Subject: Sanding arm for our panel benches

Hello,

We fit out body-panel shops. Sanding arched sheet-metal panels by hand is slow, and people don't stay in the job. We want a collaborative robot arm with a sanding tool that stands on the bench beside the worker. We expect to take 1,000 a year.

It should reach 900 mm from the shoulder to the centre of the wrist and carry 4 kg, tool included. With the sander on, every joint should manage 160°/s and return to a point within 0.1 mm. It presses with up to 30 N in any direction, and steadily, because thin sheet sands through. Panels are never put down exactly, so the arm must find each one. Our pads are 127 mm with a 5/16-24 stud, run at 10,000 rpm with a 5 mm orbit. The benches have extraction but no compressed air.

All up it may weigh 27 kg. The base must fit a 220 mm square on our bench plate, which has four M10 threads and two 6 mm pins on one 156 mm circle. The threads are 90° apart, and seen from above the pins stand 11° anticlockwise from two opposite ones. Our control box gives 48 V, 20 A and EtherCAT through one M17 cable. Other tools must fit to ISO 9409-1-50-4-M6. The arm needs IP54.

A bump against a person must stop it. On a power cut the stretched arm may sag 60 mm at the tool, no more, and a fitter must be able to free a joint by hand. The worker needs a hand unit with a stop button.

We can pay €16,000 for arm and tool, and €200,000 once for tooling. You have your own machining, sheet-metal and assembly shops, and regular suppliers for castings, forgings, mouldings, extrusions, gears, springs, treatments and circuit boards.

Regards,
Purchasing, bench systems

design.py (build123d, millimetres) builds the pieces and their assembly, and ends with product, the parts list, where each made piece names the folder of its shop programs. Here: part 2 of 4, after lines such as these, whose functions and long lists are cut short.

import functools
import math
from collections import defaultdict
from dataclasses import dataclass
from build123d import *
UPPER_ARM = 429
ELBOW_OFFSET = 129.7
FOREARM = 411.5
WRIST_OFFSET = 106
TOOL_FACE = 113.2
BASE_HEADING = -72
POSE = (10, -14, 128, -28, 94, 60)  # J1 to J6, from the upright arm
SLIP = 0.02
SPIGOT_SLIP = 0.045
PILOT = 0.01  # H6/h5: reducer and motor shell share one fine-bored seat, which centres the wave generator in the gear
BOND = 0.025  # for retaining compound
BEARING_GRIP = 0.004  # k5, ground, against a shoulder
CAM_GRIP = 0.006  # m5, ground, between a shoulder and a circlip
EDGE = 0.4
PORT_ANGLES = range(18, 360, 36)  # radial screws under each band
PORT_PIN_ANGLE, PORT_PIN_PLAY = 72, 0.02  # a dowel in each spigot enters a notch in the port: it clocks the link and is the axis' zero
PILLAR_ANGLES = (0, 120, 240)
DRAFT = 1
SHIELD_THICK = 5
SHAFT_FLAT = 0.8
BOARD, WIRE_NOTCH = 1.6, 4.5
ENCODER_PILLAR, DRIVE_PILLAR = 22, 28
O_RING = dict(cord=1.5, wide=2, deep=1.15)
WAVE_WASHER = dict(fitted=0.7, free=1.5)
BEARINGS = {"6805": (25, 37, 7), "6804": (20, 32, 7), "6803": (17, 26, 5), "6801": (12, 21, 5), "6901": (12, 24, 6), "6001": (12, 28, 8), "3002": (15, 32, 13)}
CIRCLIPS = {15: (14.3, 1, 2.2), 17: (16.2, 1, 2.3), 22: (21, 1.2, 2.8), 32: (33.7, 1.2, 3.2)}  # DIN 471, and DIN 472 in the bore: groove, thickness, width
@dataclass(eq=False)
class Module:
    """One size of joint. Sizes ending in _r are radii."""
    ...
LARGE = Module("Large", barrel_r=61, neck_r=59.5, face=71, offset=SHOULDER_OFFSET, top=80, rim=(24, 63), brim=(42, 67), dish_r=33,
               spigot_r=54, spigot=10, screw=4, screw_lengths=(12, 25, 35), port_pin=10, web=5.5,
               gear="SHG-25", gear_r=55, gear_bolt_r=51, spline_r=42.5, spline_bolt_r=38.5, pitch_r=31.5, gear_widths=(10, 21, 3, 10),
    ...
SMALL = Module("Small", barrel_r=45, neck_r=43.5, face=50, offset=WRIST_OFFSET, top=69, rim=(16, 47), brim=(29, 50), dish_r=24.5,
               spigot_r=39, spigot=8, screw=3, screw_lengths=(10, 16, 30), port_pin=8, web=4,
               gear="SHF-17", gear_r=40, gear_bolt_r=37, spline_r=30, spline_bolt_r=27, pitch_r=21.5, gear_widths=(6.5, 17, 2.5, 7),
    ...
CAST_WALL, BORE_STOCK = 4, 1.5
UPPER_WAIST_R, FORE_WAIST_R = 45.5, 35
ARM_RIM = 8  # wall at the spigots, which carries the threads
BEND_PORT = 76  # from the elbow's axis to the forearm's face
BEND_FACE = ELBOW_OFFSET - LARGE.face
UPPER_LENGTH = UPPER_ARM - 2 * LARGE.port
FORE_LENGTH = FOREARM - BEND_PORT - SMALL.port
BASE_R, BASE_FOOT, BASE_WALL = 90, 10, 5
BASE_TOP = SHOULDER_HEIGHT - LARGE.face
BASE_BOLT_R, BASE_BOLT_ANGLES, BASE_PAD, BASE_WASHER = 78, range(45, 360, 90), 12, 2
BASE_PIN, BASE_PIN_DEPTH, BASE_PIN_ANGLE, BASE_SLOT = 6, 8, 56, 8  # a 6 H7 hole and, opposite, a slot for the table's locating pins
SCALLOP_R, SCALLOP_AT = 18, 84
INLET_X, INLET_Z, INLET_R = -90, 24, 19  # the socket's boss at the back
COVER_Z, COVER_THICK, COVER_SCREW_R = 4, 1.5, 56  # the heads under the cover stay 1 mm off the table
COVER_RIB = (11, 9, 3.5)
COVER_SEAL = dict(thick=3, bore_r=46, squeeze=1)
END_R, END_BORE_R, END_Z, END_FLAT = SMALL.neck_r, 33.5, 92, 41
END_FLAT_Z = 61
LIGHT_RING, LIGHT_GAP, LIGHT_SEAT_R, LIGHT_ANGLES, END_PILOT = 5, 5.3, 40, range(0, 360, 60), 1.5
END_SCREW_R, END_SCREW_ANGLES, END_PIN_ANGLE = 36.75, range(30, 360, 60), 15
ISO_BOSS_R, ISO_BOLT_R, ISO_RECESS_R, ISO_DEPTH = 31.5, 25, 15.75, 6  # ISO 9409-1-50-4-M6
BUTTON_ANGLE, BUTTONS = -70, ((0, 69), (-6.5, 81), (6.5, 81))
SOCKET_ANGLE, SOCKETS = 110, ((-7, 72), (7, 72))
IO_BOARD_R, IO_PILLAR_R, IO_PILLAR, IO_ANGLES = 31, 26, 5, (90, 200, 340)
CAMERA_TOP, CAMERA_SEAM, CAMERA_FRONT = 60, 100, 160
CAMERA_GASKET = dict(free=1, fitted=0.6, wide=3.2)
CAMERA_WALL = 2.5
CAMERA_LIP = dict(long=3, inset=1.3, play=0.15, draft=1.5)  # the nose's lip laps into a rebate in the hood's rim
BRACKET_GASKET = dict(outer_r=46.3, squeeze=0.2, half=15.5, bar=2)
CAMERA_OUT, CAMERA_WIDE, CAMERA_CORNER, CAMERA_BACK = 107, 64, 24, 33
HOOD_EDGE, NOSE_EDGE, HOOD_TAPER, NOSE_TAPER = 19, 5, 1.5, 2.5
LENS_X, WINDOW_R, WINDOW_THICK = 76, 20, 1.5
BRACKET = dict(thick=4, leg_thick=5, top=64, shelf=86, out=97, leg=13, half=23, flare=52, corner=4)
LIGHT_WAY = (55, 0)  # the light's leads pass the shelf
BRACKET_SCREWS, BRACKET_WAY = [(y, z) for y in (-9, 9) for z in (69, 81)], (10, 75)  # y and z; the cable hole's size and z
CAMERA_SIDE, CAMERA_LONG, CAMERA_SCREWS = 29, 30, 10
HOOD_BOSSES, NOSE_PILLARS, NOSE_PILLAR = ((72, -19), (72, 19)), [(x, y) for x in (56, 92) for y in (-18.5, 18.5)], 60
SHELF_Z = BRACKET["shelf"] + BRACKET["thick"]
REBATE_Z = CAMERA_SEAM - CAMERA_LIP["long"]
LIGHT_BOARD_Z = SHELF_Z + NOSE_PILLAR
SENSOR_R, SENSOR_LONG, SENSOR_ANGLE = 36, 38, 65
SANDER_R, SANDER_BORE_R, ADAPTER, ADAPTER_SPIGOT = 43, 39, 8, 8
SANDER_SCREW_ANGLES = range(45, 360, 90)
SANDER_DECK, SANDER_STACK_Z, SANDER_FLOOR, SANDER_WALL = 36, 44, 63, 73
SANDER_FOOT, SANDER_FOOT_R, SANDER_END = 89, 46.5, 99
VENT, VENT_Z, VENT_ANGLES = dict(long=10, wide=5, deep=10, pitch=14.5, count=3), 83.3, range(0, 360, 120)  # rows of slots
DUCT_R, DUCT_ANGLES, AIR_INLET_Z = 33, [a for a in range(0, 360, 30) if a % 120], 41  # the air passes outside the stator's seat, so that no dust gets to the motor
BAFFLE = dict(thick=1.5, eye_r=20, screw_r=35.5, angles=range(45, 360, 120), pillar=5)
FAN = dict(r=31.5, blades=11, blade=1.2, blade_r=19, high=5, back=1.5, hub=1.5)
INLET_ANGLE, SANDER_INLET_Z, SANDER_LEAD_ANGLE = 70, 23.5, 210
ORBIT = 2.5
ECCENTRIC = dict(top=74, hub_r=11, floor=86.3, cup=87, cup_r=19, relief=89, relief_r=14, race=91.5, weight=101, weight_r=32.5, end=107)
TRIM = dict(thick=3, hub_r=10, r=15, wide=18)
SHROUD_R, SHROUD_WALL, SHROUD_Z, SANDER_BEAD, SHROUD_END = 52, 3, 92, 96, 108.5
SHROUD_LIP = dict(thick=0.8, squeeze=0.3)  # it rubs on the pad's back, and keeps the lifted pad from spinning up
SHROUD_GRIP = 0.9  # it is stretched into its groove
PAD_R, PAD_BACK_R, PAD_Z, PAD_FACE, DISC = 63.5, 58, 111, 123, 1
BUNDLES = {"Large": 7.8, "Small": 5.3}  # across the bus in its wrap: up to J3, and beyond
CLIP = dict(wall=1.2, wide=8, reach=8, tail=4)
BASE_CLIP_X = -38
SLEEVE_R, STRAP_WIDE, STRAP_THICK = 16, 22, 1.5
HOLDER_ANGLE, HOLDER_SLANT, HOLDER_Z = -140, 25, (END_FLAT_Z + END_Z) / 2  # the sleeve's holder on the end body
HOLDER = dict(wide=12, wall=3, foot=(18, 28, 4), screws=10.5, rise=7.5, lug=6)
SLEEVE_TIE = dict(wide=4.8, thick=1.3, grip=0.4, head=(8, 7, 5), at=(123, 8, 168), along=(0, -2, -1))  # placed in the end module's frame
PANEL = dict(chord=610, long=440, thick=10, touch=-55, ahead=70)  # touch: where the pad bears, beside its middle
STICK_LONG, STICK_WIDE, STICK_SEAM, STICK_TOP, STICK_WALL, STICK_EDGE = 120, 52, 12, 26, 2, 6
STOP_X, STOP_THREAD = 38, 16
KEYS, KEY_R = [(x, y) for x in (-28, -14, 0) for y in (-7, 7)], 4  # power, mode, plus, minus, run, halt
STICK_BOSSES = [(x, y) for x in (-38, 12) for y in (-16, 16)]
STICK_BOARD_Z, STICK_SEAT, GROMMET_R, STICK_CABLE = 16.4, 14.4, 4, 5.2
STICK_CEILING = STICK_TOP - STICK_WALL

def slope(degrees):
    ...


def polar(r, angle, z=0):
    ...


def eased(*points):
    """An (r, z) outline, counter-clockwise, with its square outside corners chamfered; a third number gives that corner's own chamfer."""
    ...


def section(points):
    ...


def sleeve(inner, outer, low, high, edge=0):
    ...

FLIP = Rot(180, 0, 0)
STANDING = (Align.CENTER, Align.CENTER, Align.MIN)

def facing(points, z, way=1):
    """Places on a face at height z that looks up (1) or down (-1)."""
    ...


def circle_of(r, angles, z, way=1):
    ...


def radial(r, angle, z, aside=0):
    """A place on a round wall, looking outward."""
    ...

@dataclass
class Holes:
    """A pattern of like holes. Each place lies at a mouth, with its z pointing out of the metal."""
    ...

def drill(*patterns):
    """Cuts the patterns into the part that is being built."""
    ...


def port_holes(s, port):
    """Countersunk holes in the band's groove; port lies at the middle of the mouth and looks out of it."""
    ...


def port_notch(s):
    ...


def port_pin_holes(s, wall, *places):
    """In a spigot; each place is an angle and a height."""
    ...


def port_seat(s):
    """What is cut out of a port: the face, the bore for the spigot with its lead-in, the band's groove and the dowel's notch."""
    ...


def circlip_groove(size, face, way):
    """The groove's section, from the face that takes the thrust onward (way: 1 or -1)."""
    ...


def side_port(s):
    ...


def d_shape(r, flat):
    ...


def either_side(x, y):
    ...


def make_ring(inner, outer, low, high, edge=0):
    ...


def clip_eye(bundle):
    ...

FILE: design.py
def make_cable_clip(bundle):
    with BuildPart() as clip:
        with BuildSketch(Plane.YZ):
            with Locations((-CLIP["tail"], 0)):
                Rectangle(CLIP["tail"] + CLIP["reach"], 2 * CLIP["wall"], align=Align.MIN)
            with Locations(clip_eye(bundle)):
                Circle(BUNDLES[bundle] / 2 + CLIP["wall"])
                Circle(BUNDLES[bundle] / 2, mode=Mode.SUBTRACT)
        extrude(amount=CLIP["wide"] / 2, both=True)
        drill(Holes("screw", [Pos(0, 0, 2 * CLIP["wall"])], 3.2, 2 * CLIP["wall"]))
    return clip.part


def make_panel_part(thread, behind, collar, nose, tall, hollow=0):
    """A socket or push button that screws into a wall at z = 0."""
    with BuildPart() as part:
        revolve(sleeve(0, thread / 2, -behind, 0), Axis.Z)
        revolve(sleeve(0, collar / 2, 0, 2, 0.3), Axis.Z)
        revolve(sleeve(hollow / 2, nose / 2, 1, tall, 0.3), Axis.Z)
        if hollow:
            revolve(sleeve(0, hollow / 2 - 0.8, 1, tall - 0.5), Axis.Z)
            drill(Holes("contacts", circle_of(hollow / 4.5, range(45, 360, 90), tall - 0.5), 1, 4))
    return part.part


# ================================================================ base and links
@functools.cache
def base_form(inset):
    """The base's outside (inset 0) or its inside (inset: the wall): a cone with four scallops and the socket's boss."""
    r, neck, low = BASE_R - inset, BASE_TOP - LARGE.spigot, -4
    with BuildPart() as form:
        with BuildSketch(Plane.XZ):
            with BuildLine():
                throat = LARGE.spigot_r - 1.8 if inset else LARGE.neck_r + 0.5
                foot = COVER_Z + COVER_THICK + COVER_SEAL["thick"] if inset else BASE_FOOT
                flank = RadiusArc((r - 0.4, foot), (throat, neck), -300)
                Polyline(flank @ 1, (throat - 0.4, BASE_TOP + 4), (0, BASE_TOP + 4), (0, low), (r + 0.1, low), flank @ 0)
            make_face()
        revolve(axis=Axis.Z)
        with BuildSketch(Plane.YZ.offset(-LARGE.spigot_r + 10)) as arch:
            half = INLET_R - inset
            Polygon((-half - 1.5, low), (half + 1.5, low), (half, INLET_Z + half), (-half, INLET_Z + half), align=None)
            fillet(arch.vertices().group_by(Axis.Y)[-1], half - 1)
        boss = extrude(amount=-BASE_R, mode=Mode.PRIVATE)
        add(boss.split(Plane((INLET_X - 2 + 2 * inset, 0, INLET_Z), z_dir=(1, 0, -slope(2)))))
        with BuildSketch(Plane.XY.offset(low if inset else BASE_PAD + 1.5)):
            with Locations(*[polar(SCALLOP_AT, a) for a in BASE_BOLT_ANGLES]):
                Circle(SCALLOP_R + inset)
        extrude(amount=neck - BASE_PAD + 2 * inset, taper=-2, mode=Mode.SUBTRACT)
    return form.part


def base_ribs():
    with BuildPart() as ribs:
        with BuildSketch(Plane.XY.offset(COVER_Z)):  # for the cover's screws
            with PolarLocations(COVER_SCREW_R + 1.5, 4, BASE_BOLT_ANGLES[0]):
                RectangleRounded(*COVER_RIB)
        extrude(amount=BASE_TOP - LARGE.spigot - COVER_Z - 1, taper=-DRAFT)
        add(base_form(0), mode=Mode.INTERSECT)
    return ribs.part


BASE_PORT = Pos(0, 0, BASE_TOP)
BASE_INLET = radial(-INLET_X, 180, INLET_Z)
BASE_HOLES = [Holes("table bolts", circle_of(BASE_BOLT_R, BASE_BOLT_ANGLES, BASE_PAD + BASE_WASHER), 11, BASE_PAD + BASE_WASHER, recess=(22, BASE_WASHER)),
              Holes("cover screws", circle_of(COVER_SCREW_R, BASE_BOLT_ANGLES, COVER_Z + COVER_THICK, -1), 3, 8, "tap", blind=True),
              Holes("socket", [BASE_INLET], 20, 10, "tap", pitch=1.5), port_holes(LARGE, BASE_PORT),
              Holes("locating pin", circle_of(BASE_BOLT_R, [BASE_PIN_ANGLE], 0, -1), BASE_PIN, BASE_PIN_DEPTH, "ream", blind=True)]
COVER_SEAT_R = 64
BASE_CLIP = (BASE_CLIP_X, -CLIP["reach"])


def make_base():
    with BuildPart() as base:
        add(base_form(0))
        add(base_form(BASE_WALL) - base_ribs(), mode=Mode.SUBTRACT)
        split(bisect_by=Plane.XY)
        split(bisect_by=Plane.YZ.offset(INLET_X))
        revolve(sleeve(0, COVER_SEAT_R, 0, COVER_Z + COVER_THICK), Axis.Z, mode=Mode.SUBTRACT)
        add(BASE_PORT * port_seat(LARGE), mode=Mode.SUBTRACT)
        drill(*BASE_HOLES)
        with BuildSketch():
            with PolarLocations(BASE_BOLT_R, 1, BASE_PIN_ANGLE + 180):
                SlotOverall(BASE_SLOT, BASE_PIN)
        extrude(amount=BASE_PIN_DEPTH, mode=Mode.SUBTRACT)
    return base.part


def make_base_cover():
    with BuildPart() as cover:
        with BuildSketch() as plate:
            Circle(BASE_R - BASE_WALL - 1.5)
            with Locations(*[polar(SCALLOP_AT, a) for a in BASE_BOLT_ANGLES]):
                Circle(SCALLOP_R + BASE_WALL + 1, mode=Mode.SUBTRACT)
            with Locations(*[polar(COVER_SCREW_R, a) for a in BASE_BOLT_ANGLES], BASE_CLIP):
                Circle(1.7, mode=Mode.SUBTRACT)
        extrude(amount=COVER_THICK)
    return cover.part


def make_cover_seal():
    """Foam, stuck on the cover; its edge presses on the cast wall and the ribs all round."""
    squeeze = COVER_SEAL["squeeze"]
    with BuildPart() as seal:
        with BuildSketch():
            Circle(BASE_R - BASE_WALL - 0.3 + squeeze)
            Circle(COVER_SEAL["bore_r"], mode=Mode.SUBTRACT)
            with Locations(*[polar(SCALLOP_AT, a) for a in BASE_BOLT_ANGLES]):
                Circle(SCALLOP_R + BASE_WALL + 0.3 - squeeze, mode=Mode.SUBTRACT)
            with PolarLocations(COVER_SCREW_R + 1.5 + squeeze, 4, BASE_BOLT_ANGLES[0]):
                RectangleRounded(COVER_RIB[0], COVER_RIB[1] - 2 * squeeze, COVER_RIB[2] - squeeze, mode=Mode.SUBTRACT)
        extrude(amount=COVER_SEAL["thick"])
    return seal.part


def arm_skin(s, length, waist):
    with BuildPart() as skin:
        with BuildSketch(Plane.XZ):
            with BuildLine():
                flank = ThreePointArc((s.neck_r, 0), (waist, length / 2), (s.neck_r, length))
                Polyline(flank @ 1, (0, length), (0, 0), flank @ 0)
            make_face()
        revolve(axis=Axis.Z)
    return skin.part


def arm_room(s, length, waist, past):
    rim, ramp = s.spigot_r - ARM_RIM, 25
    wide = waist - CAST_WALL + (s.neck_r - waist) * (1 - 2 * ramp / length) ** 2
    with BuildPart() as room:
        with BuildSketch(Plane.XZ):
            with BuildLine():
                flank = ThreePointArc((wide, ramp), (waist - CAST_WALL, length / 2), (wide, length - ramp))
                Polyline(flank @ 1, (rim, length + 1), (rim, length + past), (0, length + past), (0, -past), (rim, -past), (rim, -1), flank @ 0)
            make_face()
        revolve(axis=Axis.Z)
    return room.part


def arm_spigot(s):
    return eased((0, 0.3 - s.spigot, 0), (s.spigot_r - SPIGOT_SLIP, 0.3 - s.spigot), (s.spigot_r - SPIGOT_SLIP, 0, 0), (0, 0, 0))


CLIP_POST = radial(SMALL.spigot_r, 180, -SMALL.spigot / 2)  # a pillar inside the forearm's mouth holds the cable that twists in the elbow


def arm_holes(s, length):
    ports = [radial(s.spigot_r, a, z) for z in (-s.spigot / 2, length + s.spigot / 2) for a in PORT_ANGLES]
    clip = [Holes("clip's pillar", [CLIP_POST], 3, ARM_RIM + 0.5, "tap"), Holes("way for the key", [Rot(0, 0, 180) * CLIP_POST], 4.5, ARM_RIM + 0.5)]
    far_angle = (0 if s is LARGE else 180) - PORT_PIN_ANGLE  # J3's cap looks the same way as J2's, J4's the other way
    pins = port_pin_holes(s, ARM_RIM, (PORT_PIN_ANGLE, -s.spigot / 2), (far_angle, length + s.spigot / 2))
    return [Holes("port screws", ports, s.screw, ARM_RIM + 0.5, "tap"), pins, *clip * (s is SMALL)]


def waisted_arm(s, length, waist):
    with BuildPart() as arm:
        add(arm_skin(s, length, waist))
        spigot = revolve(section(arm_spigot(s)), Axis.Z)
        mirror(spigot, Plane.XY.offset(length / 2))
        add(arm_room(s, length, waist, s.spigot), mode=Mode.SUBTRACT)
        drill(*arm_holes(s, length))
    return arm.part


def make_upper_arm():
    return waisted_arm(LARGE, UPPER_LENGTH, UPPER_WAIST_R)


def make_forearm():
    return waisted_arm(SMALL, FORE_LENGTH, FORE_WAIST_R)


ELBOW_PORTS = ((LARGE, Pos(0, 0, BEND_FACE)), (SMALL, Pos(BEND_PORT - SMALL.port, 0, 0) * side_port(SMALL)))


def elbow_form(wide, narrow, past, swell=0):
    """A quarter bend from radius wide on the J3 axis to radius narrow on the forearm's, running on straight past both ports."""
    x, z, rings = BEND_PORT - SMALL.spigot - 1, BEND_FACE - LARGE.spigot - 1, []
    for turn in range(0, 91, 15):
        c, n, _ = polar(1, turn)
        inner, outer = Vector(x - (x - wide) * c, 0, z - (z - narrow) * n), Vector(x - (x + wide) * c, 0, z - (z + narrow) * n)
        across = (inner - outer).normalized()
        outer -= across * swell * (2 * c * n) ** 2
        rings.append(Face(Wire.make_circle((inner - outer).length / 2, Plane((inner + outer) / 2, x_dir=across, z_dir=across.cross(Vector(0, 1, 0))))))
    with BuildPart() as form:
        loft(rings)
        extrude(rings[0], LARGE.spigot + 1 + past, dir=(0, 0, 1))
        extrude(rings[-1], SMALL.spigot + 1 + past, dir=(1, 0, 0))
    return form.part


def elbow_room(past):
    return elbow_form(LARGE.spigot_r - BORE_STOCK, SMALL.spigot_r - BORE_STOCK, past, swell=2)


def make_elbow():
    with BuildPart() as elbow:
        add(elbow_form(LARGE.neck_r, SMALL.neck_r, 0))
        add(elbow_room(1), mode=Mode.SUBTRACT)
        for s, port in ELBOW_PORTS:
            add(port * port_seat(s), mode=Mode.SUBTRACT)
            drill(port_holes(s, port))
    return elbow.part


# ================================================================ end module
END_PORT = Pos(0, 0, SMALL.face) * FLIP
END_OUTLINE = eased((SMALL.spigot_r, SMALL.face), (SMALL.groove_r, SMALL.face, 0), (SMALL.groove_r, SMALL.face + SMALL.spigot), (END_R, SMALL.face + SMALL.spigot, 0.2), (END_R, END_Z, 0.2),
                    (LIGHT_SEAT_R, END_Z, 0.2), (LIGHT_SEAT_R, END_Z - END_PILOT), (END_BORE_R, END_Z - END_PILOT), (END_BORE_R, SMALL.face + SMALL.spigot), (SMALL.spigot_r, SMALL.face + SMALL.spigot))
HOLDER_SEAT = radial(END_FLAT, HOLDER_ANGLE, HOLDER_Z) * Rot(0, 0, HOLDER_SLANT)
END_FLATS = {0: [Holes("bracket screws", [radial(END_FLAT, 0, z, y) for y, z in BRACKET_SCREWS], 3, 10, "tap"),
                 Holes("camera cables", [radial(END_FLAT, 0, BRACKET_WAY[1])], BRACKET_WAY[0], 9)],
             BUTTON_ANGLE: [Holes("buttons", [radial(END_FLAT, BUTTON_ANGLE, z, y) for y, z in BUTTONS], 8, 10, "tap", pitch=0.5)],
             SOCKET_ANGLE: [Holes("tool sockets", [radial(END_FLAT, SOCKET_ANGLE, z, y) for y, z in SOCKETS], 8, 10, "tap", pitch=0.5)],
             HOLDER_ANGLE: [Holes("sleeve holder", [HOLDER_SEAT * p for p in facing(either_side(0, HOLDER["screws"]), 0)], 3, 10, "tap")]}
END_THREADS = Holes("flange screws", circle_of(END_SCREW_R, END_SCREW_ANGLES, END_Z - END_PILOT), 3, 9, "tap", blind=True)
END_PIN = Holes("dowel", circle_of(END_SCREW_R, [END_PIN_ANGLE], END_Z - END_PILOT), 3, 3.5, "ream", blind=True)


def make_end_body():
    with BuildPart() as body:
        revolve(section(END_OUTLINE), Axis.Z)
        for angle, holes in END_FLATS.items():
            with Locations(Rot(0, 0, angle) * Pos(END_FLAT, 0, END_FLAT_Z)):
                Box(5, END_R, END_Z, align=(Align.MIN, Align.CENTER, Align.MIN), mode=Mode.SUBTRACT)
            drill(*holes)
        add(END_PORT * port_notch(SMALL), mode=Mode.SUBTRACT)
        drill(port_holes(SMALL, END_PORT), END_THREADS, END_PIN)
    return body.part


FLANGE_BACK, FLANGE_STEP = END_Z + LIGHT_GAP, TOOL_FACE - ISO_DEPTH
TOOL_OUTLINE = eased((0, FLANGE_BACK, 0), (END_BORE_R, FLANGE_BACK), (END_BORE_R, END_Z - END_PILOT), (LIGHT_SEAT_R - SLIP, END_Z - END_PILOT), (LIGHT_SEAT_R - SLIP, FLANGE_BACK),
                     (END_R, FLANGE_BACK, 0.2), (END_R, FLANGE_STEP, 2), (ISO_BOSS_R - 0.01, FLANGE_STEP), (ISO_BOSS_R - 0.01, TOOL_FACE), (ISO_RECESS_R, TOOL_FACE),
                     (ISO_RECESS_R, FLANGE_STEP), (0, FLANGE_STEP, 0))
TOOL_HOLES = [Holes("tool screws", circle_of(ISO_BOLT_R, range(45, 360, 90), TOOL_FACE), 6, 10, "tap", blind=True),
              Holes("dowel", circle_of(ISO_BOLT_R, [0], TOOL_FACE), 6, ISO_DEPTH, "ream", blind=True),
              Holes("flange screws", circle_of(END_SCREW_R, END_SCREW_ANGLES, FLANGE_STEP), 3.4, FLANGE_STEP - END_Z + END_PILOT, recess=(6, 3.7)),
              Holes("the body's dowel", [END_PIN.places[0] * FLIP], 3, 3.5, "ream", blind=True),
              Holes("board pillars", circle_of(IO_PILLAR_R, IO_ANGLES, FLANGE_BACK, -1), 3, 6, "tap", blind=True),
              Holes("light ways", [radial(LIGHT_SEAT_R, a, END_Z + 2) for a in LIGHT_ANGLES], 4, LIGHT_SEAT_R - END_BORE_R + 0.5)]


def make_tool_flange():
    with BuildPart() as flange:
        revolve(section(TOOL_OUTLINE), Axis.Z)
        drill(*TOOL_HOLES)
    return flange.part


def make_light_ring():
    return make_ring(LIGHT_SEAT_R + 0.2, END_R, 0, LIGHT_RING)


def camera_form(end, taper, edge, inset, past=0):
    """A half of the camera's cover from the seam to its end, hollowed at the back to hug the end module."""
    way, long = math.copysign(1, end - CAMERA_SEAM), abs(end - CAMERA_SEAM)
    seam, hug = Plane.XY.offset(CAMERA_SEAM - way * past), END_R + 0.4 + inset
    with BuildPart() as form:
        with BuildSketch(seam):
            with Locations((CAMERA_OUT / 2, 0)):
                RectangleRounded(CAMERA_OUT - 2 * inset, CAMERA_WIDE - 2 * inset, CAMERA_CORNER - inset)
        extrude(amount=way * (long + past - inset), taper=taper)
        fillet(form.edges().group_by(Axis.Z)[-1 if way > 0 else 0], edge - inset)
        with BuildSketch(seam):
            Circle(hug)
            Rectangle(2 * (CAMERA_BACK + inset), 2 * CAMERA_WIDE)
        with BuildSketch(seam.offset(way * 2 * long)):
            Circle(hug + 2 * long * slope(DRAFT))
            Rectangle(2 * (CAMERA_BACK + inset + 2 * long * slope(DRAFT)), 2 * CAMERA_WIDE)
        loft(ruled=True, mode=Mode.SUBTRACT)
    return form.part


def camera_outline(inset, z=0):
    """The cover's outline at the seam, so far in from its outside."""
    with BuildSketch(Plane.XY.offset(z)) as outline:
        with Locations((CAMERA_OUT / 2, 0)):
            RectangleRounded(CAMERA_OUT - 2 * inset, CAMERA_WIDE - 2 * inset, CAMERA_CORNER - inset)
        Circle(END_R + 0.4 + inset, mode=Mode.SUBTRACT)
        Rectangle(2 * (CAMERA_BACK + inset), 2 * CAMERA_WIDE, mode=Mode.SUBTRACT)
    return outline.sketch


def lap_form(inset, rise=0, lean=1):
    """What one face of the lap encloses, from the seam down; it narrows (lean 1) or widens (-1) on the way."""
    with BuildPart() as form:
        loft([camera_outline(inset, CAMERA_SEAM + rise), camera_outline(inset + lean * CAMERA_LIP["long"] * slope(CAMERA_LIP["draft"]), REBATE_Z + rise)], ruled=True)
    return form.part


def notch_outline(end, grow=0):
    half, top, flare = BRACKET["leg"] + 4 + grow, BRACKET["top"] - 1 - grow, (end - BRACKET["top"]) * slope(3 * DRAFT)
    return (-half, top), (half, top), (half + flare, end + grow), (-half - flare, end + grow)


def hood_notch():
    """The way of the bracket through the hood's back."""
    with BuildPart() as notch:
        with BuildSketch(Plane.YZ.offset(CAMERA_BACK)):
            Polygon(*notch_outline(CAMERA_SEAM), align=None)
        extrude(amount=BRACKET["flare"] - CAMERA_BACK)
    return notch.part


def make_bracket_gasket():
    """A frame round the bracket's leg, pressed by the end body behind it and by the edges of the hood's notch."""
    g = BRACKET_GASKET
    with BuildPart() as gasket:
        with BuildSketch(Plane.YZ.offset(CAMERA_BACK)):
            Polygon(*notch_outline(REBATE_Z, g["squeeze"]), align=None)
            with Locations((0, BRACKET["top"])):
                Rectangle(2 * g["half"], REBATE_Z - g["bar"] - BRACKET["top"], align=(Align.CENTER, Align.MIN), mode=Mode.SUBTRACT)
        extrude(amount=BRACKET["flare"] - CAMERA_BACK)
        Cylinder(g["outer_r"], 2 * CAMERA_FRONT, rotation=(0, 0, 180), mode=Mode.INTERSECT)
        extrude(d_shape(END_R - g["squeeze"], END_FLAT - g["squeeze"]), END_Z, mode=Mode.SUBTRACT)
        with Locations((0, 0, END_Z)):
            Cylinder(END_R - g["squeeze"], END_Z, rotation=(0, 0, 180), align=STANDING, mode=Mode.SUBTRACT)
    return gasket.part


def make_camera_gasket():
    """Foam on the floor of the hood's rebate, under the nose's lip."""
    with BuildPart() as gasket:
        extrude(camera_outline(CAMERA_LIP["inset"]), CAMERA_GASKET["free"])
        extrude(camera_outline(CAMERA_LIP["inset"] + CAMERA_GASKET["wide"]), CAMERA_GASKET["free"], mode=Mode.SUBTRACT)
    return gasket.part


def hood_rebate():
    return lap_form(CAMERA_LIP["inset"] - CAMERA_LIP["play"])


def hood_bosses():
    with BuildPart() as bosses:
        with BuildSketch(Plane.XY.offset(BRACKET["shelf"])):
            with Locations(*HOOD_BOSSES):
                Circle(2.9)
        extrude(amount=CAMERA_TOP - BRACKET["shelf"], taper=-0.6)
        add(camera_form(CAMERA_TOP, HOOD_TAPER, HOOD_EDGE, CAMERA_WALL / 2), mode=Mode.INTERSECT)
        with BuildSketch(Plane.XY.offset(BRACKET["shelf"])):
            with Locations(*HOOD_BOSSES):
                Circle(1.2)
        extrude(amount=-12, taper=0.6, mode=Mode.SUBTRACT)
    return bosses.part


def make_camera_hood():
    with BuildPart() as hood:
        add(camera_form(CAMERA_TOP, HOOD_TAPER, HOOD_EDGE, 0))
        add(camera_form(CAMERA_TOP, HOOD_TAPER, HOOD_EDGE, CAMERA_WALL), mode=Mode.SUBTRACT)
        add(hood_rebate(), mode=Mode.SUBTRACT)
        add(hood_notch(), mode=Mode.SUBTRACT)
        add(hood_bosses())
    return hood.part


NOSE_SEAT, NOSE_RIM = LIGHT_BOARD_Z + BOARD + 3, CAMERA_SEAM + CAMERA_GASKET["fitted"]


def nose_bosses():
    with BuildPart() as bosses:
        with BuildSketch(Plane.XY.offset(LIGHT_BOARD_Z + BOARD)):
            with Locations(*NOSE_PILLARS):
                Circle(4.6)
        extrude(amount=CAMERA_FRONT - 1.5 - LIGHT_BOARD_Z - BOARD, taper=-2 * DRAFT)
        with BuildSketch(Plane.XY.offset(CAMERA_FRONT - WINDOW_THICK - 1.5)):
            with Locations((LENS_X, 0)):
                Circle(WINDOW_R + 1.5)
        extrude(amount=1.5, taper=-2 * DRAFT)
    return bosses.part


def nose_openings():
    with BuildPart() as openings:
        with Locations((LENS_X, 0, CAMERA_FRONT)):
            Cylinder(WINDOW_R + 0.2, WINDOW_THICK, align=(Align.CENTER, Align.CENTER, Align.MAX))
            Cylinder(WINDOW_R - 2, WINDOW_THICK + 1.5, align=(Align.CENTER, Align.CENTER, Align.MAX))
        with Locations(*facing(NOSE_PILLARS, NOSE_SEAT)):
            Cone(3, 3.2, CAMERA_FRONT - NOSE_SEAT, align=(Align.CENTER, Align.CENTER, Align.MIN))
            Cylinder(1.7, NOSE_SEAT - LIGHT_BOARD_Z - BOARD, align=(Align.CENTER, Align.CENTER, Align.MAX))
    return openings.part


def nose_lip():
    with BuildPart() as lip:
        add(lap_form(CAMERA_LIP["inset"], CAMERA_GASKET["fitted"]))
        add(lap_form(CAMERA_WALL, CAMERA_GASKET["fitted"], -1), mode=Mode.SUBTRACT)
    return lip.part


def make_camera_nose():
    """Screwed on four pillars, two on each side of the lens, and located all round by its lip."""
    with BuildPart() as nose:
        add(camera_form(CAMERA_FRONT, NOSE_TAPER, NOSE_EDGE, 0))
        add(camera_form(CAMERA_FRONT, NOSE_TAPER, NOSE_EDGE, CAMERA_WALL), mode=Mode.SUBTRACT)
        add(nose_bosses())
        add(nose_openings(), mode=Mode.SUBTRACT)
        split(bisect_by=Plane.XY.offset(NOSE_RIM))
        add(nose_lip())
    return nose.part


CAMERA_FIXINGS = [(LENS_X + x, y) for x in (-CAMERA_SCREWS, CAMERA_SCREWS) for y in (-CAMERA_SCREWS, CAMERA_SCREWS)]
SHELF_HOLES = [Holes("screws", facing([*CAMERA_FIXINGS, *HOOD_BOSSES], SHELF_Z), 3.4, BRACKET["thick"]), Holes("camera plug", facing([(LENS_X, 0)], SHELF_Z), 14, BRACKET["thick"]),
               Holes("light leads", facing([LIGHT_WAY], SHELF_Z), 8, BRACKET["thick"])]
LEG_HOLES = [Holes("bracket screws", [radial(-END_FLAT, 180, z, y) for y, z in BRACKET_SCREWS], 3.4, BRACKET["leg_thick"]),
             Holes("cables", [radial(-END_FLAT, 180, BRACKET_WAY[1])], BRACKET_WAY[0], BRACKET["leg_thick"])]
SHELF_THREADS = Holes("pillars", facing(NOSE_PILLARS, SHELF_Z), 3, BRACKET["thick"], "tap")


def make_camera_bracket():
    b = BRACKET
    with BuildPart() as bracket:
        with BuildSketch(Plane.XY.offset(b["top"])) as plan:
            side = [(END_FLAT, b["leg"]), (b["flare"], b["half"]), (b["out"], b["half"])]
            Polygon(*[(x, -y) for x, y in side], *side[::-1], align=None)
            fillet(plan.vertices().sort_by(Axis.X)[2:], b["corner"])
        extrude(amount=SHELF_Z - b["top"])
        with Locations((END_FLAT + b["leg_thick"], 0, b["shelf"])):
            Box(b["out"], 2 * b["half"], b["shelf"] - b["top"], align=(Align.MIN, Align.CENTER, Align.MAX), mode=Mode.SUBTRACT)
        drill(*SHELF_HOLES, SHELF_THREADS, *LEG_HOLES)
    return bracket.part


CAMERA_THREADS = Holes("camera screws", facing(CAMERA_FIXINGS, SHELF_Z, -1), 3, 5, "tap")


def make_camera():
    with BuildPart() as camera:
        with BuildSketch(Plane.XY.offset(SHELF_Z)):
            with Locations((LENS_X, 0)):
                RectangleRounded(CAMERA_SIDE, CAMERA_SIDE, 2)
        extrude(amount=CAMERA_LONG)
        with Locations((LENS_X, 0, SHELF_Z + CAMERA_LONG)):
            Cylinder(14, 20, align=(Align.CENTER, Align.CENTER, Align.MIN))
            Cylinder(11, CAMERA_FRONT - 4 - SHELF_Z - CAMERA_LONG, align=(Align.CENTER, Align.CENTER, Align.MIN))
        drill(CAMERA_THREADS)
    return camera.part


# The sockets on the IO board, which lies face down: place, angle and nets
IO_SUPPLY_PLUG, IO_DATA_PLUG, LIGHT_PLUG = (-22, -9), (-14.2, -2.5), (-21, 0)
IO_PLUGS = {"camera": ((14, -1.5), 90, ["+5V", "CAMN", "CAMP", "GND"]), "light": ((20.5, -2), 90, ["+24V", "LIGHT"]),
            "buttons": ((7, 15), 0, ["FREE", "GND", "POINT", "GND", "VISION", "GND"]),
            "tool 1": ((-9.5, -12.5), 0, ["TOOL24", "DO1", "GND", "DI1"]), "tool 2": ((2, -12.5), 0, ["TOOL24", "DO2", "GND", "DI2"])}


def make_io_board():
    with BuildPart() as board:
        with BuildSketch():
            Circle(IO_BOARD_R)
            with Locations(*[polar(IO_PILLAR_R, -a) for a in IO_ANGLES]):
                Circle(1.6, mode=Mode.SUBTRACT)
        extrude(amount=BOARD)
    return board.part

def make_light_board():
    with BuildPart() as board:
        with BuildSketch() as outline:
            with Locations((-1, 0)):
                Rectangle(49, 46)
            fillet(outline.vertices().group_by(Axis.X)[-1], 9)
            fillet(outline.vertices().group_by(Axis.X)[0], 3)
            Circle(12, mode=Mode.SUBTRACT)
            with Locations(*[(x - LENS_X, y) for x, y in NOSE_PILLARS]):
                Circle(1.6, mode=Mode.SUBTRACT)
        extrude(amount=BOARD)
    return board.part


# ================================================================ force sensor and sander
SENSOR_SEAT = 8
SENSOR_THREADS = Holes("adapter screws", circle_of(ISO_BOLT_R, range(0, 360, 90), SENSOR_LONG), 6, 10, "tap")
SENSOR_SOCKET = radial(SENSOR_R + 6, SENSOR_ANGLE, 12)


def make_force_sensor():
    with BuildPart() as sensor:
        revolve(section(eased((0, -4, 0), (ISO_RECESS_R - SLIP, -4), (ISO_RECESS_R - SLIP, 0), (SENSOR_R, 0, 1), (SENSOR_R, 24), (SENSOR_R - 1.5, 24), (SENSOR_R - 1.5, 26), (SENSOR_R, 26),
                              (SENSOR_R, SENSOR_LONG, 1), (ISO_RECESS_R, SENSOR_LONG), (ISO_RECESS_R, SENSOR_LONG - 4), (0, SENSOR_LONG - 4, 0))), Axis.Z)
        with Locations(SENSOR_SOCKET):
            Cylinder(5, 8, align=(Align.CENTER, Align.CENTER, Align.MAX))
        drill(SENSOR_THREADS, Holes("dowel", circle_of(ISO_BOLT_R, [0], 0, -1), 6.05, 7),
              Holes("tool screws", circle_of(ISO_BOLT_R, range(45, 360, 90), SENSOR_LONG), 6.6, SENSOR_LONG, recess=(11, SENSOR_LONG - SENSOR_SEAT)))
    return sensor.part


ADAPTER_END = ADAPTER + ADAPTER_SPIGOT
ADAPTER_OUTLINE = eased((12, -3), (ISO_RECESS_R - SLIP, -3), (ISO_RECESS_R - SLIP, 0), (SANDER_R, 0, 4), (SANDER_R, ADAPTER), (SANDER_BORE_R - SLIP, ADAPTER), (SANDER_BORE_R - SLIP, ADAPTER_END), (12, ADAPTER_END))
ADAPTER_HOLES = [Holes("adapter screws", circle_of(ISO_BOLT_R, range(0, 360, 90), ADAPTER_END), 6.6, ADAPTER_END, recess=(11, ADAPTER_SPIGOT)),
                 Holes("body screws", [radial(SANDER_BORE_R, a, ADAPTER + 4.5) for a in SANDER_SCREW_ANGLES], 3, 8, "tap", blind=True)]


def make_sander_adapter():
    with BuildPart() as adapter:
        revolve(section(ADAPTER_OUTLINE), Axis.Z)
        drill(*ADAPTER_HOLES)
    return adapter.part


FRONT_RACE_R, FRONT_RACE_END = BEARINGS["6001"][1] / 2, SANDER_FLOOR + BEARINGS["6001"][2]
FRONT_SEAT_END, CREEP_RING_Z = FRONT_RACE_END + WAVE_WASHER["fitted"], (SANDER_FLOOR + FRONT_RACE_END) / 2
SANDER_OUTLINE = eased((SANDER_BORE_R, ADAPTER), (SANDER_R, ADAPTER), (SANDER_R, SANDER_FOOT - 2), (SANDER_FOOT_R, SANDER_FOOT + 1), (SANDER_FOOT_R, SHROUD_Z),
                       (SANDER_R, SHROUD_Z), (SANDER_R, SANDER_BEAD), (SANDER_R + 1, SANDER_BEAD, 0), (SANDER_R + 1, SANDER_END, 1), (SANDER_BORE_R, SANDER_END), (SANDER_BORE_R, SANDER_WALL),
                       (11, SANDER_WALL), (11, FRONT_SEAT_END, 0.2), (FRONT_RACE_R, FRONT_SEAT_END), (FRONT_RACE_R, SANDER_FLOOR), (SMALL.stator_r - 1, SANDER_FLOOR),
                       (SMALL.stator_r - 1, SANDER_STACK_Z + SMALL.stack, 0.2), (SMALL.stator_r, SANDER_STACK_Z + SMALL.stack), (SMALL.stator_r, SANDER_DECK), (SANDER_BORE_R, SANDER_DECK))
SANDER_INLET = radial(SANDER_R - 1, INLET_ANGLE, SANDER_INLET_Z)
SANDER_HOLES = [Holes("air ducts", circle_of(DUCT_R, DUCT_ANGLES, SANDER_DECK, -1), 8, SANDER_WALL - SANDER_DECK),
                Holes("socket", [radial(SANDER_R, INLET_ANGLE, SANDER_INLET_Z)], 12, 5, "tap", recess=(17, 1), pitch=1),
                Holes("shield screws", circle_of(DUCT_R, PILLAR_ANGLES, SANDER_DECK, -1), 3, 8, "tap", blind=True),
                Holes("body screws", [radial(SANDER_R, a, ADAPTER + 4.5) for a in SANDER_SCREW_ANGLES], 3.4, 4.5, sink=7.12),
                Holes("air inlets", [radial(SANDER_R, a, AIR_INLET_Z) for a in DUCT_ANGLES], 6, SANDER_R - DUCT_R),
                Holes("baffle pillars", circle_of(BAFFLE["screw_r"], BAFFLE["angles"], SANDER_WALL), 3, 6, "tap", blind=True)]


def vent_row(angle):
    with BuildSketch(Plane(radial(SANDER_R, angle, VENT_Z))) as row:
        with GridLocations(0, VENT["pitch"], 1, VENT["count"]):
            SlotOverall(VENT["long"], VENT["wide"], rotation=90)
    return row.sketch


def make_sander_body():
    with BuildPart() as body:
        revolve(section(SANDER_OUTLINE), Axis.Z)
        revolve(sleeve(0, FRONT_RACE_R + O_RING["deep"], CREEP_RING_Z - O_RING["wide"] / 2, CREEP_RING_Z + O_RING["wide"] / 2), Axis.Z, mode=Mode.SUBTRACT)
        drill(*SANDER_HOLES)
        for angle in VENT_ANGLES:
            extrude(vent_row(angle), -VENT["deep"], mode=Mode.SUBTRACT)
    return body.part


def make_fan_baffle():
    """Leads the air from the ducts in over the bearing's wall to the fan's eye."""
    with BuildPart() as baffle:
        with BuildSketch():
            Circle(SANDER_BORE_R - 0.2)
            Circle(BAFFLE["eye_r"], mode=Mode.SUBTRACT)
            with Locations(*[polar(BAFFLE["screw_r"], a) for a in BAFFLE["angles"]]):
                Circle(1.6, mode=Mode.SUBTRACT)
        extrude(amount=BAFFLE["thick"])
    return baffle.part


def make_sander_fan():
    """Draws 2.8 l/s through the nine ducts at 10000 rpm and blows it out at the vents: the motor's 26 W of loss warm the body by 20 K.
    It lies on the eccentric's cup, and the set screw stands in the notch of its hub as a key."""
    f, bore = FAN, ECCENTRIC["hub_r"] + 0.1
    floor = Plane.XY.offset(ECCENTRIC["cup"] - f["back"])
    with BuildPart() as fan:
        with BuildSketch(Plane.XY.offset(ECCENTRIC["cup"])):
            Circle(f["r"])
        extrude(amount=-f["back"], taper=DRAFT)
        with BuildSketch(floor):
            Circle(bore + f["hub"])
            with PolarLocations(f["blade_r"], f["blades"], 180):
                Rectangle(f["r"] - f["blade_r"] - 2 * EDGE, f["blade"], align=(Align.MIN, Align.CENTER))
        extrude(amount=-f["high"], taper=DRAFT)
        fillet(fan.edges().filter_by(GeomType.LINE).filter_by_position(Axis.Z, floor.origin.Z - 0.1, floor.origin.Z + 0.1), EDGE)
        with BuildSketch(Plane.XY.offset(ECCENTRIC["cup"])):
            Circle(bore)
        extrude(amount=-f["back"] - f["high"], taper=-DRAFT, mode=Mode.SUBTRACT)
        with BuildSketch(floor):
            Rectangle(bore + 2 * f["hub"], ECCENTRIC_THREAD.d + 0.2, align=(Align.MIN, Align.CENTER))
        extrude(amount=-f["high"], taper=-DRAFT, mode=Mode.SUBTRACT)
    return fan.part


SANDER_SHIELD_Z = SANDER_DECK - SHIELD_THICK
SANDER_RACE_Z = SANDER_SHIELD_Z + 2
SANDER_SHIELD_OUTLINE = eased((9.5, SANDER_SHIELD_Z, 0.2), (SANDER_BORE_R - 1, SANDER_SHIELD_Z), (SANDER_BORE_R - 1, SANDER_DECK), (SMALL.stator_r - SLIP, SANDER_DECK), (SMALL.stator_r - SLIP, SANDER_DECK + 1.5),
                              (15, SANDER_DECK + 1.5), (15, SANDER_RACE_Z + 6), (12, SANDER_RACE_Z + 6), (12, SANDER_RACE_Z), (9.5, SANDER_RACE_Z, 0.2))
SANDER_SHIELD_HOLES = [Holes("shield screws", circle_of(DUCT_R, PILLAR_ANGLES, SANDER_SHIELD_Z, -1), 3.4, SHIELD_THICK),
                       Holes("motor leads", circle_of(SMALL.lead_r, [SANDER_LEAD_ANGLE], SANDER_SHIELD_Z, -1), SMALL.lead_hole, SHIELD_THICK + 1.5)]


def make_sander_shield():
    with BuildPart() as shield:
        revolve(section(SANDER_SHIELD_OUTLINE), Axis.Z)
        drill(*SANDER_SHIELD_HOLES)
    return shield.part


SANDER_PIN_R, SANDER_SEAT_R, SANDER_COLLAR = 5, 7.5, SANDER_STACK_Z + SMALL.stack + 0.5
SANDER_FLAT_Z, SANDER_TIP, TRIM_Z = ECCENTRIC["top"] + 6, ECCENTRIC["floor"] - 0.3, SANDER_STACK_Z - 0.5 - TRIM["thick"]
END_SCREW_THREAD = Holes("end screw", [Pos(0, 0, SANDER_TIP)], 4, 10.5, "tap", blind=True)


def sander_shaft_outline(stock=0):
    journal, seat, pin = 6 + BEARING_GRIP + stock, SANDER_SEAT_R - BOND, SANDER_PIN_R - PILOT + stock
    return eased((0, SANDER_RACE_Z, 0), (journal, SANDER_RACE_Z, EDGE + stock), (journal, SANDER_RACE_Z + 6), (seat, SANDER_RACE_Z + 6, 0.3), (seat, SANDER_COLLAR), (8.5, SANDER_COLLAR, 0.2), (8.5, SANDER_FLOOR, 0.3),
                 (journal, SANDER_FLOOR), (journal, ECCENTRIC["top"], 0.3 + stock), (pin, ECCENTRIC["top"]), (pin, SANDER_TIP, EDGE + stock), (0, SANDER_TIP, 0))


def make_sander_shaft():
    with BuildPart() as shaft:
        revolve(section(sander_shaft_outline()), Axis.Z)
        with Locations((SANDER_PIN_R - SHAFT_FLAT, 0, SANDER_FLAT_Z)):
            Box(2, 2 * SANDER_PIN_R, 20, align=(Align.MIN, Align.CENTER, Align.MIN), mode=Mode.SUBTRACT)
        with Locations((SANDER_SEAT_R - SHAFT_FLAT, 0, TRIM_Z + TRIM["thick"])):
            Box(2, 2 * SANDER_SEAT_R, 20, align=(Align.MIN, Align.CENTER, Align.MAX), mode=Mode.SUBTRACT)
        drill(END_SCREW_THREAD)
    return shaft.part


def make_trim_weight():
    """The second plane of balance: 27 g mm on the pad's side cancel the couple that pad and counterweight leave."""
    with BuildPart() as weight:
        with BuildSketch():
            Circle(TRIM["r"])
            Rectangle(TRIM["r"], TRIM["wide"], align=(Align.MIN, Align.CENTER), mode=Mode.INTERSECT)
            Circle(TRIM["hub_r"])
            add(d_shape(SANDER_SEAT_R + 0.05, SANDER_SEAT_R - SHAFT_FLAT + 0.05), mode=Mode.SUBTRACT)
        extrude(amount=TRIM["thick"])
    return weight.part


PAD_BEARING = "3002"
PAD_JOURNAL, PAD_RACE, PAD_RACE_END = *BEARINGS[PAD_BEARING][:2], ECCENTRIC["race"] + BEARINGS[PAD_BEARING][2]
ECCENTRIC_THREAD = Holes("set screw", [radial(ECCENTRIC["hub_r"], 0, VENT_Z)], 4, ECCENTRIC["hub_r"] - 4, "tap")  # its key goes in through a vent
END_SCREW_SEAT = Holes("end screw", [Pos(0, 0, ECCENTRIC["relief"])], 4.5, ECCENTRIC["relief"] - ECCENTRIC["floor"], sink=9.36)


def make_eccentric():
    """Carries the pad's double-row bearing beside the axis, behind a circlip, and the counterweight on the other side."""
    e = ECCENTRIC
    with BuildPart() as eccentric:
        with BuildSketch(Plane.XY.offset(e["weight"])):
            Circle(e["weight_r"])
            with Locations((-e["weight_r"] + ORBIT, 0)):
                Rectangle(2 * e["weight_r"], 2 * e["cup_r"], mode=Mode.INTERSECT)
        extrude(amount=e["end"] - e["weight"])
        with Locations((ORBIT, 0, e["cup"])):
            Cylinder(e["cup_r"], e["end"] - e["cup"], align=STANDING)
        revolve(sleeve(0, e["hub_r"], e["top"], e["cup"]), Axis.Z)
        revolve(sleeve(0, SANDER_PIN_R, e["top"], e["floor"]), Axis.Z, mode=Mode.SUBTRACT)
        for room in (sleeve(0, PAD_RACE / 2, e["race"], e["end"]), sleeve(0, e["relief_r"], e["relief"], e["race"]), circlip_groove(PAD_RACE, PAD_RACE_END + CIRCLIPS[PAD_RACE][1], -1)):
            revolve(Pos(ORBIT, 0, 0) * room, Axis((ORBIT, 0, 0), (0, 0, 1)), mode=Mode.SUBTRACT)
        drill(ECCENTRIC_THREAD, END_SCREW_SEAT)
    return eccentric.part


STUD_R, STUD_CORE_R, STUD_PITCH, STUD_LONG = 25.4 * 5 / 32, 3.45, 25.4 / 24, 11  # 5/16-24 UNF
SPINDLE_Z, SPINDLE_FLANGE, SPINDLE_FLATS = ECCENTRIC["relief"] + 0.4, ECCENTRIC["end"] + 0.5, 21  # a flat spanner holds it while the pad is changed
SPINDLE_THREAD_Z = PAD_Z - STUD_LONG - 2
SPINDLE_OUTLINE = eased((STUD_CORE_R, SPINDLE_Z, 0), (PAD_JOURNAL / 2 + CAM_GRIP, SPINDLE_Z, 0.3), (PAD_JOURNAL / 2 + CAM_GRIP, PAD_RACE_END), (9.5, PAD_RACE_END, 0.2), (9.5, SPINDLE_FLANGE),
                        (12, SPINDLE_FLANGE), (12, PAD_Z), (STUD_R, PAD_Z, 0), (STUD_R, SPINDLE_THREAD_Z), (STUD_CORE_R, SPINDLE_THREAD_Z, 0))


def make_pad_spindle():
    with BuildPart() as spindle:
        revolve(section(SPINDLE_OUTLINE), Axis.Z)
        revolve(circlip_groove(PAD_JOURNAL, ECCENTRIC["race"], -1), Axis.Z, mode=Mode.SUBTRACT)
        Box(SPINDLE_FLATS, 2 * SPINDLE_FLATS, 2 * PAD_FACE, mode=Mode.INTERSECT)
    return spindle.part


SHROUD_LIP_Z = PAD_Z + SHROUD_LIP["squeeze"]


def make_shroud():
    top, low, bore, lip = SHROUD_Z, SHROUD_END, SANDER_R - SHROUD_GRIP, SHROUD_LIP["thick"]
    with BuildPart() as shroud:
        with BuildSketch(Plane.XZ) as half:
            Polygon((bore, top), (SHROUD_R - 1, top), (SHROUD_R, low), (SHROUD_R + 1.5, SHROUD_LIP_Z), (SHROUD_R + 1.5 - lip, SHROUD_LIP_Z), (SHROUD_R - lip, low),
                    (SHROUD_R - SHROUD_WALL + 1, low), (SHROUD_R - SHROUD_WALL - 1, SANDER_BEAD), (bore, SANDER_BEAD), align=None)
            fillet(half.vertices().sort_by_distance((SHROUD_R, top))[0], 3.5)
        revolve(axis=Axis.Z)
    return shroud.part


def make_pad():
    with BuildPart() as pad:
        revolve(section([(0, PAD_Z - STUD_LONG), (STUD_R, PAD_Z - STUD_LONG), (STUD_R, PAD_Z), (PAD_BACK_R, PAD_Z), (PAD_R, PAD_FACE - 2), (PAD_R, PAD_FACE), (0, PAD_FACE)]), Axis.Z)
    return pad.part


def make_abrasive_disc():
    return make_ring(0, PAD_R, PAD_FACE, PAD_FACE + DISC)


def make_strap(waist, buckle):
    """Wrapped round a link's waist and the sleeve, which lies on +x."""
    with BuildPart() as strap:
        for grow, mode in ((STRAP_THICK, Mode.ADD), (0, Mode.SUBTRACT)):
            lean = math.degrees(math.acos((waist - SLEEVE_R) / (waist + SLEEVE_R)))
            (x0, y0, _), (x1, y1, _) = polar(waist + grow + 0.05, lean), polar(SLEEVE_R + grow, lean)
            with BuildSketch():
                with BuildLine():
                    link = ThreePointArc((x0, y0), (-waist - grow - 0.05, 0), (x0, -y0))
                    hose = ThreePointArc((waist + SLEEVE_R + x1, -y1), (waist + 2 * SLEEVE_R + grow, 0), (waist + SLEEVE_R + x1, y1))
                    Line(link @ 1, hose @ 0)
                    Line(hose @ 1, link @ 0)
                make_face()
            extrude(amount=STRAP_WIDE / 2, both=True, mode=mode)
        with Locations(radial(waist + 0.5, buckle, 0)):
            Cylinder(9, 3, align=(Align.CENTER, Align.CENTER, Align.MIN))
    return strap.part


HOLDER_EYE = Pos(0, 0, HOLDER["rise"] + SLEEVE_R) * Rot(90, 0, 0)


def make_sleeve_holder():
    """Takes the sleeve's weight and drag on the robot's side of the force sensor. Its lid has a hinge on one side and a latch on the other."""
    h = HOLDER
    with BuildPart() as holder:
        with BuildSketch(Plane(HOLDER_EYE)):
            Circle(SLEEVE_R + h["wall"])
            SlotCenterToCenter(2 * (SLEEVE_R + h["wall"]), h["lug"])
            Rectangle(h["foot"][0], h["rise"] + SLEEVE_R, align=(Align.CENTER, Align.MAX))
            Circle(SLEEVE_R, mode=Mode.SUBTRACT)
        extrude(amount=h["wide"] / 2, both=True)
        with BuildSketch():
            RectangleRounded(*h["foot"][:2], 3)
        extrude(amount=h["foot"][2])
        drill(Holes("screws", facing(either_side(0, h["screws"]), h["foot"][2]), 3.4, h["foot"][2]))
    return holder.part


def make_sleeve_tie():
    """Draws the sleeve's mouth shut on the tool's cables."""
    t, bore = SLEEVE_TIE, SLEEVE_R - SLEEVE_TIE["grip"]
    with BuildPart() as tie:
        revolve(sleeve(bore, bore + t["thick"], -t["wide"] / 2, t["wide"] / 2), Axis.Z)
        with Locations(radial(bore + t["thick"] / 2, 180, 0)):
            Box(*t["head"], align=STANDING)
    return tie.part


def make_panel(radius):
    """The arched workpiece, about its own axis, which is y."""
    half = math.degrees(math.asin(PANEL["chord"] / 2 / radius))
    with BuildPart() as panel:
        with BuildSketch(Plane.YZ.rotated((0, -half, 0))):
            with Locations((0, radius - PANEL["thick"] / 2)):
                Rectangle(PANEL["long"], PANEL["thick"])
        revolve(axis=Axis.Y, revolution_arc=2 * half)
    return panel.part


# ================================================================ hand stick
def stick_form(end, inset):
    """A half from the seam to its face at z = end: outside (inset 0) or inside."""
    up = end > STICK_SEAM
    with BuildPart() as form:
        with BuildSketch(Plane.XY.offset(STICK_SEAM)):
            SlotOverall(STICK_LONG - 2 * inset, STICK_WIDE - 2 * inset)
        extrude(amount=end - STICK_SEAM + (-inset if up else inset), taper=2 * DRAFT)
        fillet(form.edges().group_by(Axis.Z)[-1 if up else 0], STICK_EDGE - inset)
    return form.part


STICK_OUTLET = radial(STICK_LONG / 2, 0, STICK_SEAM)


def stick_bosses(end):
    start, r, long = (STICK_BOARD_Z + BOARD, 2.7, STICK_CEILING - STICK_BOARD_Z - BOARD) if end else (STICK_BOARD_Z, 4.3, STICK_WALL - STICK_BOARD_Z)
    with BuildPart() as bosses:
        with BuildSketch(Plane.XY.offset(start)):
            with Locations(*STICK_BOSSES):
                Circle(r)
        extrude(amount=long, taper=-DRAFT)
    return bosses.part


def stick_openings(end):
    with BuildPart() as openings:
        with Locations(STICK_OUTLET):
            Cylinder(GROMMET_R, 3 * STICK_WALL)
        if end:
            with Locations(*facing(KEYS, STICK_CEILING)):
                Cylinder(KEY_R + 0.3, STICK_WALL, align=STANDING)
            with Locations((STOP_X, 0, STICK_CEILING)):
                Cylinder(STOP_THREAD / 2 + 0.1, STICK_WALL, align=STANDING)
            with Locations(*facing(STICK_BOSSES, STICK_BOARD_Z + BOARD)):
                Cone(1.2, 1.1, STICK_CEILING + 0.4 - STICK_BOARD_Z - BOARD, align=STANDING)
        else:
            with Locations(*facing(STICK_BOSSES, STICK_SEAT)):
                Cone(1.6, 1.7, STICK_BOARD_Z - STICK_SEAT, align=STANDING)
    return openings.part


def stick_wells():
    with BuildPart() as wells:
        with Locations(*STICK_BOSSES):
            Cone(3.3, 3, STICK_SEAT, align=STANDING)
    return wells.part


def make_stick_half(end):
    with BuildPart() as half:
        add(stick_form(end, 0))
        add(stick_form(end, STICK_WALL), mode=Mode.SUBTRACT)
        add(stick_bosses(end))
        add(stick_openings(end), mode=Mode.SUBTRACT)
        if not end:
            add(stick_wells(), mode=Mode.SUBTRACT)
    return half.part


KEY_MAT = dict(long=41, wide=27, web=1, rim=1.4, switch=1.9)


def make_key_mat():
    m, floor = KEY_MAT, STICK_BOARD_Z + BOARD
    with BuildPart() as mat:
        for inset, mode in ((0, Mode.ADD), (1, Mode.SUBTRACT)):
            with BuildSketch(Plane.XY.offset(floor)):
                with Locations((KEYS[2][0], 0)):
                    RectangleRounded(m["long"] - 2 * inset * m["rim"], m["wide"] - 2 * inset * m["rim"], 6 - inset * m["rim"])
            extrude(amount=STICK_CEILING - floor - inset * m["web"], taper=DRAFT, mode=mode)
        with Locations(*facing(KEYS, STICK_CEILING)):
            Cone(KEY_R, KEY_R - 0.2, STICK_WALL + 1, align=STANDING)
        with Locations(*facing(KEYS, floor + m["switch"])):
            Cone(1.2, 1.5, STICK_CEILING - floor - m["switch"], align=STANDING)
    return mat.part


def make_stick_board():
    with BuildPart() as board:
        with BuildSketch():
            with Locations((-11, 0)):
                RectangleRounded(66, 41, 5)
            with Locations(*STICK_BOSSES):
                Circle(1.6, mode=Mode.SUBTRACT)
        extrude(amount=BOARD)
    return board.part


def make_stop_switch():
    with BuildPart() as switch:
        revolve(sleeve(0, STOP_THREAD / 2, -14, 0), Axis.Z)
        revolve(sleeve(0, 15, 0, 7, 0.8), Axis.Z)
    return switch.part


def make_stop_head():
    with BuildPart() as head:
        revolve(section([(0, 7), (10, 7), (10, 13), (13.5, 15), (13.5, 24), (0, 24)]), Axis.Z)
        fillet(head.edges().sort_by(Axis.Z)[-1], 4)
    return head.part


def make_grommet(bore, waist, wall, lip):
    with BuildPart() as grommet:
        revolve(sleeve(bore, waist + lip, -wall - lip, lip, 0.3), Axis.Z)
        revolve(sleeve(waist, waist + lip, -wall, 0), Axis.Z, mode=Mode.SUBTRACT)
    return grommet.part


# ================================================================ where the links stand
def output_of(s, port):
    """The frame of the module whose output flange sits in this port."""
    return port * Pos(0, 0, s.face)


NEXT_WRIST = Location(Plane((0, 0, -WRIST_OFFSET), x_dir=(0, 0, 1), z_dir=(1, 0, 0)))
BASE = Rot(0, 0, BASE_HEADING)
J1 = output_of(LARGE, BASE * BASE_PORT) * Rot(0, 0, POSE[0] - 90)
J2 = output_of(LARGE, J1 * side_port(LARGE)) * Rot(0, 0, -POSE[1])
J3 = J2 * Pos(UPPER_ARM, 0, 0) * Rot(0, 0, 180)
BEND = J2 * Pos(UPPER_ARM, 0, -ELBOW_OFFSET) * Rot(0, 0, -POSE[2])
J4 = BEND * Pos(FOREARM, 0, 0) * Rot(0, 180, 0)
J5 = J4 * Rot(0, 0, POSE[3]) * NEXT_WRIST
J6 = J5 * Rot(0, 0, -POSE[4]) * NEXT_WRIST
END = J6 * Rot(0, 0, 180 - POSE[5]) * FLIP
SENSOR = END * Pos(0, 0, TOOL_FACE)
SANDER = SENSOR * Pos(0, 0, SENSOR_LONG)


@dataclass
class Joint:
    name: str
    size: Module
    frame: Location
    port: Location  # takes the output flange
    housing: str  # the body that the housing belongs to
    output: str
    sense: int  # of the joint's axis along the module's
    carried: bool = False  # the housing is on the far side of the joint


JOINTS = [Joint("J1", LARGE, J1, BASE * BASE_PORT, "shoulder", "base", 1, True),
          Joint("J2", LARGE, J2, J1 * side_port(LARGE), "upper arm", "shoulder", -1, True),
          Joint("J3", LARGE, J3, BEND * ELBOW_PORTS[0][1], "upper arm", "forearm", -1),
          Joint("J4", SMALL, J4, J5 * side_port(SMALL), "forearm", "wrist 1", 1),
          Joint("J5", SMALL, J5, J6 * side_port(SMALL), "wrist 1", "wrist 2", -1),
          Joint("J6", SMALL, J6, END * END_PORT, "wrist 2", "end module", -1)]
UPPER_STRAP = J2 * side_port(LARGE) * Pos(0, 0, UPPER_LENGTH / 2) * Rot(0, 0, -128)
CLIP_FOOT = BEND * ELBOW_PORTS[1][1] * CLIP_POST * Pos(0, 0, -ARM_RIM - 0.1) * FLIP
CLIP_PLACE = CLIP_FOOT * Pos(0, 0, SMALL.cap_pillar)
BASE_CLIP_Z = COVER_Z + COVER_THICK + SMALL.cap_pillar
IO_CLIP = END * Rot(0, 0, IO_ANGLES[1] - 90) * Pos(0, IO_PILLAR_R, FLANGE_BACK - IO_PILLAR - BOARD - ENCODER_PILLAR) * FLIP
FORE_STRAP = BEND * ELBOW_PORTS[1][1] * Pos(0, 0, FORE_LENGTH / 2) * Rot(0, 0, -72)
HOLDER_PLACE = END * HOLDER_SEAT
TIE_PLACE = END * Location(Plane(SLEEVE_TIE["at"], x_dir=(1, 0, 0), z_dir=SLEEVE_TIE["along"]))


def point(frame, x=0, y=0, z=0):
    return [round(v, 3) for v in (frame * Pos(x, y, z)).position]


def way(frame, x=0, y=0, z=1):
    return [round(v, 6) for v in ((frame * Pos(x, y, z)).position - frame.position).normalized()]


def panel_place():
    """The panel stands on the table and touches the pad: its radius and the frame of its axis."""
    down = Vector(way(SANDER))
    along = Vector(0, 0, 1).cross(down).normalized()
    touch = Vector(point(SANDER, ORBIT, 0, PAD_FACE + DISC + 0.1)) + down.cross(along) * PANEL["touch"] - along * PANEL["ahead"]
    radius = PANEL["chord"]
    for _ in range(80):
        corner = (touch + down * radius).Z + (radius - PANEL["thick"]) * math.sqrt(1 - (PANEL["chord"] / 2 / radius) ** 2)
        radius -= 2 * corner
    return radius, Location(Plane(touch + down * radius, x_dir=along.cross(Vector(0, 0, 1)), z_dir=(0, 0, 1)))


PANEL_R, PANEL_PLACE = panel_place()

# ================================================================ copies, bodies, joins and the order of assembly
places, bodies = defaultdict(list), defaultdict(list)
joins, joints, couples, drives, stops, springs = [], [], [], [], [], []
fitted = defaultdict(dict)  # by joint: the copies that its wiring ends on


def put(piece, body, *where):
    names = [f"{piece}-{len(places[piece]) + k + 1}" for k in range(len(where))]
    places[piece] += where
    bodies[body] += names
    return names


def step(names, frame, sense=1, travel=60):
    return {"put": names, "from": way(frame, z=sense), "travel": travel}


def group(name, steps, frame, sense=1, travel=60):
    return [{"group": name, "steps": steps}, step(["@" + name], frame, sense, travel)]


def join(a, b, how):
    joins.append([a[0], b[0], how])


def screws(piece, body, frame, holes, rise=0, travel=45):
    """Screws in parallel holes, their heads so far above the holes' mouths."""
    # Every screw and pillar in metal goes in with thread locker, which is not listed as a join
    where = [frame * p * Pos(0, 0, rise) for p in holes.places]
    return step(put(piece, body, *where), where[0], travel=travel)


def screws_round(piece, body, frame, holes):
    where = [frame * p * Pos(0, 0, -0.2) for p in holes.places]
    return [step(put(piece, body, at), at, travel=14) for at in where]


def dowels(length, proud, holder, body, frame, holes):
    """Pressed into reamed holes, m6 in H7, and standing so far proud."""
    steps = []
    for place in holes.places:
        pin = put(f"Dowel {holes.d}x{length}", body, frame * place * Pos(0, 0, proud - length))
        join(pin, holder, "press")
        steps.append(step(pin, frame * place, travel=15))
    return steps


def close_port(s, port, body, band):
    """The radial screws of a port, and the band that is stretched over them."""
    steps = screws_round(f"Sunk screw M{s.screw}x{s.screw_lengths[0]}", body, Location(), port_holes(s, port))
    return steps + [{"put": put(f"{s.name} {band}", body, port), "in_place": "opened"}]  # a closed ring, which waits on the neck and is slid into its groove
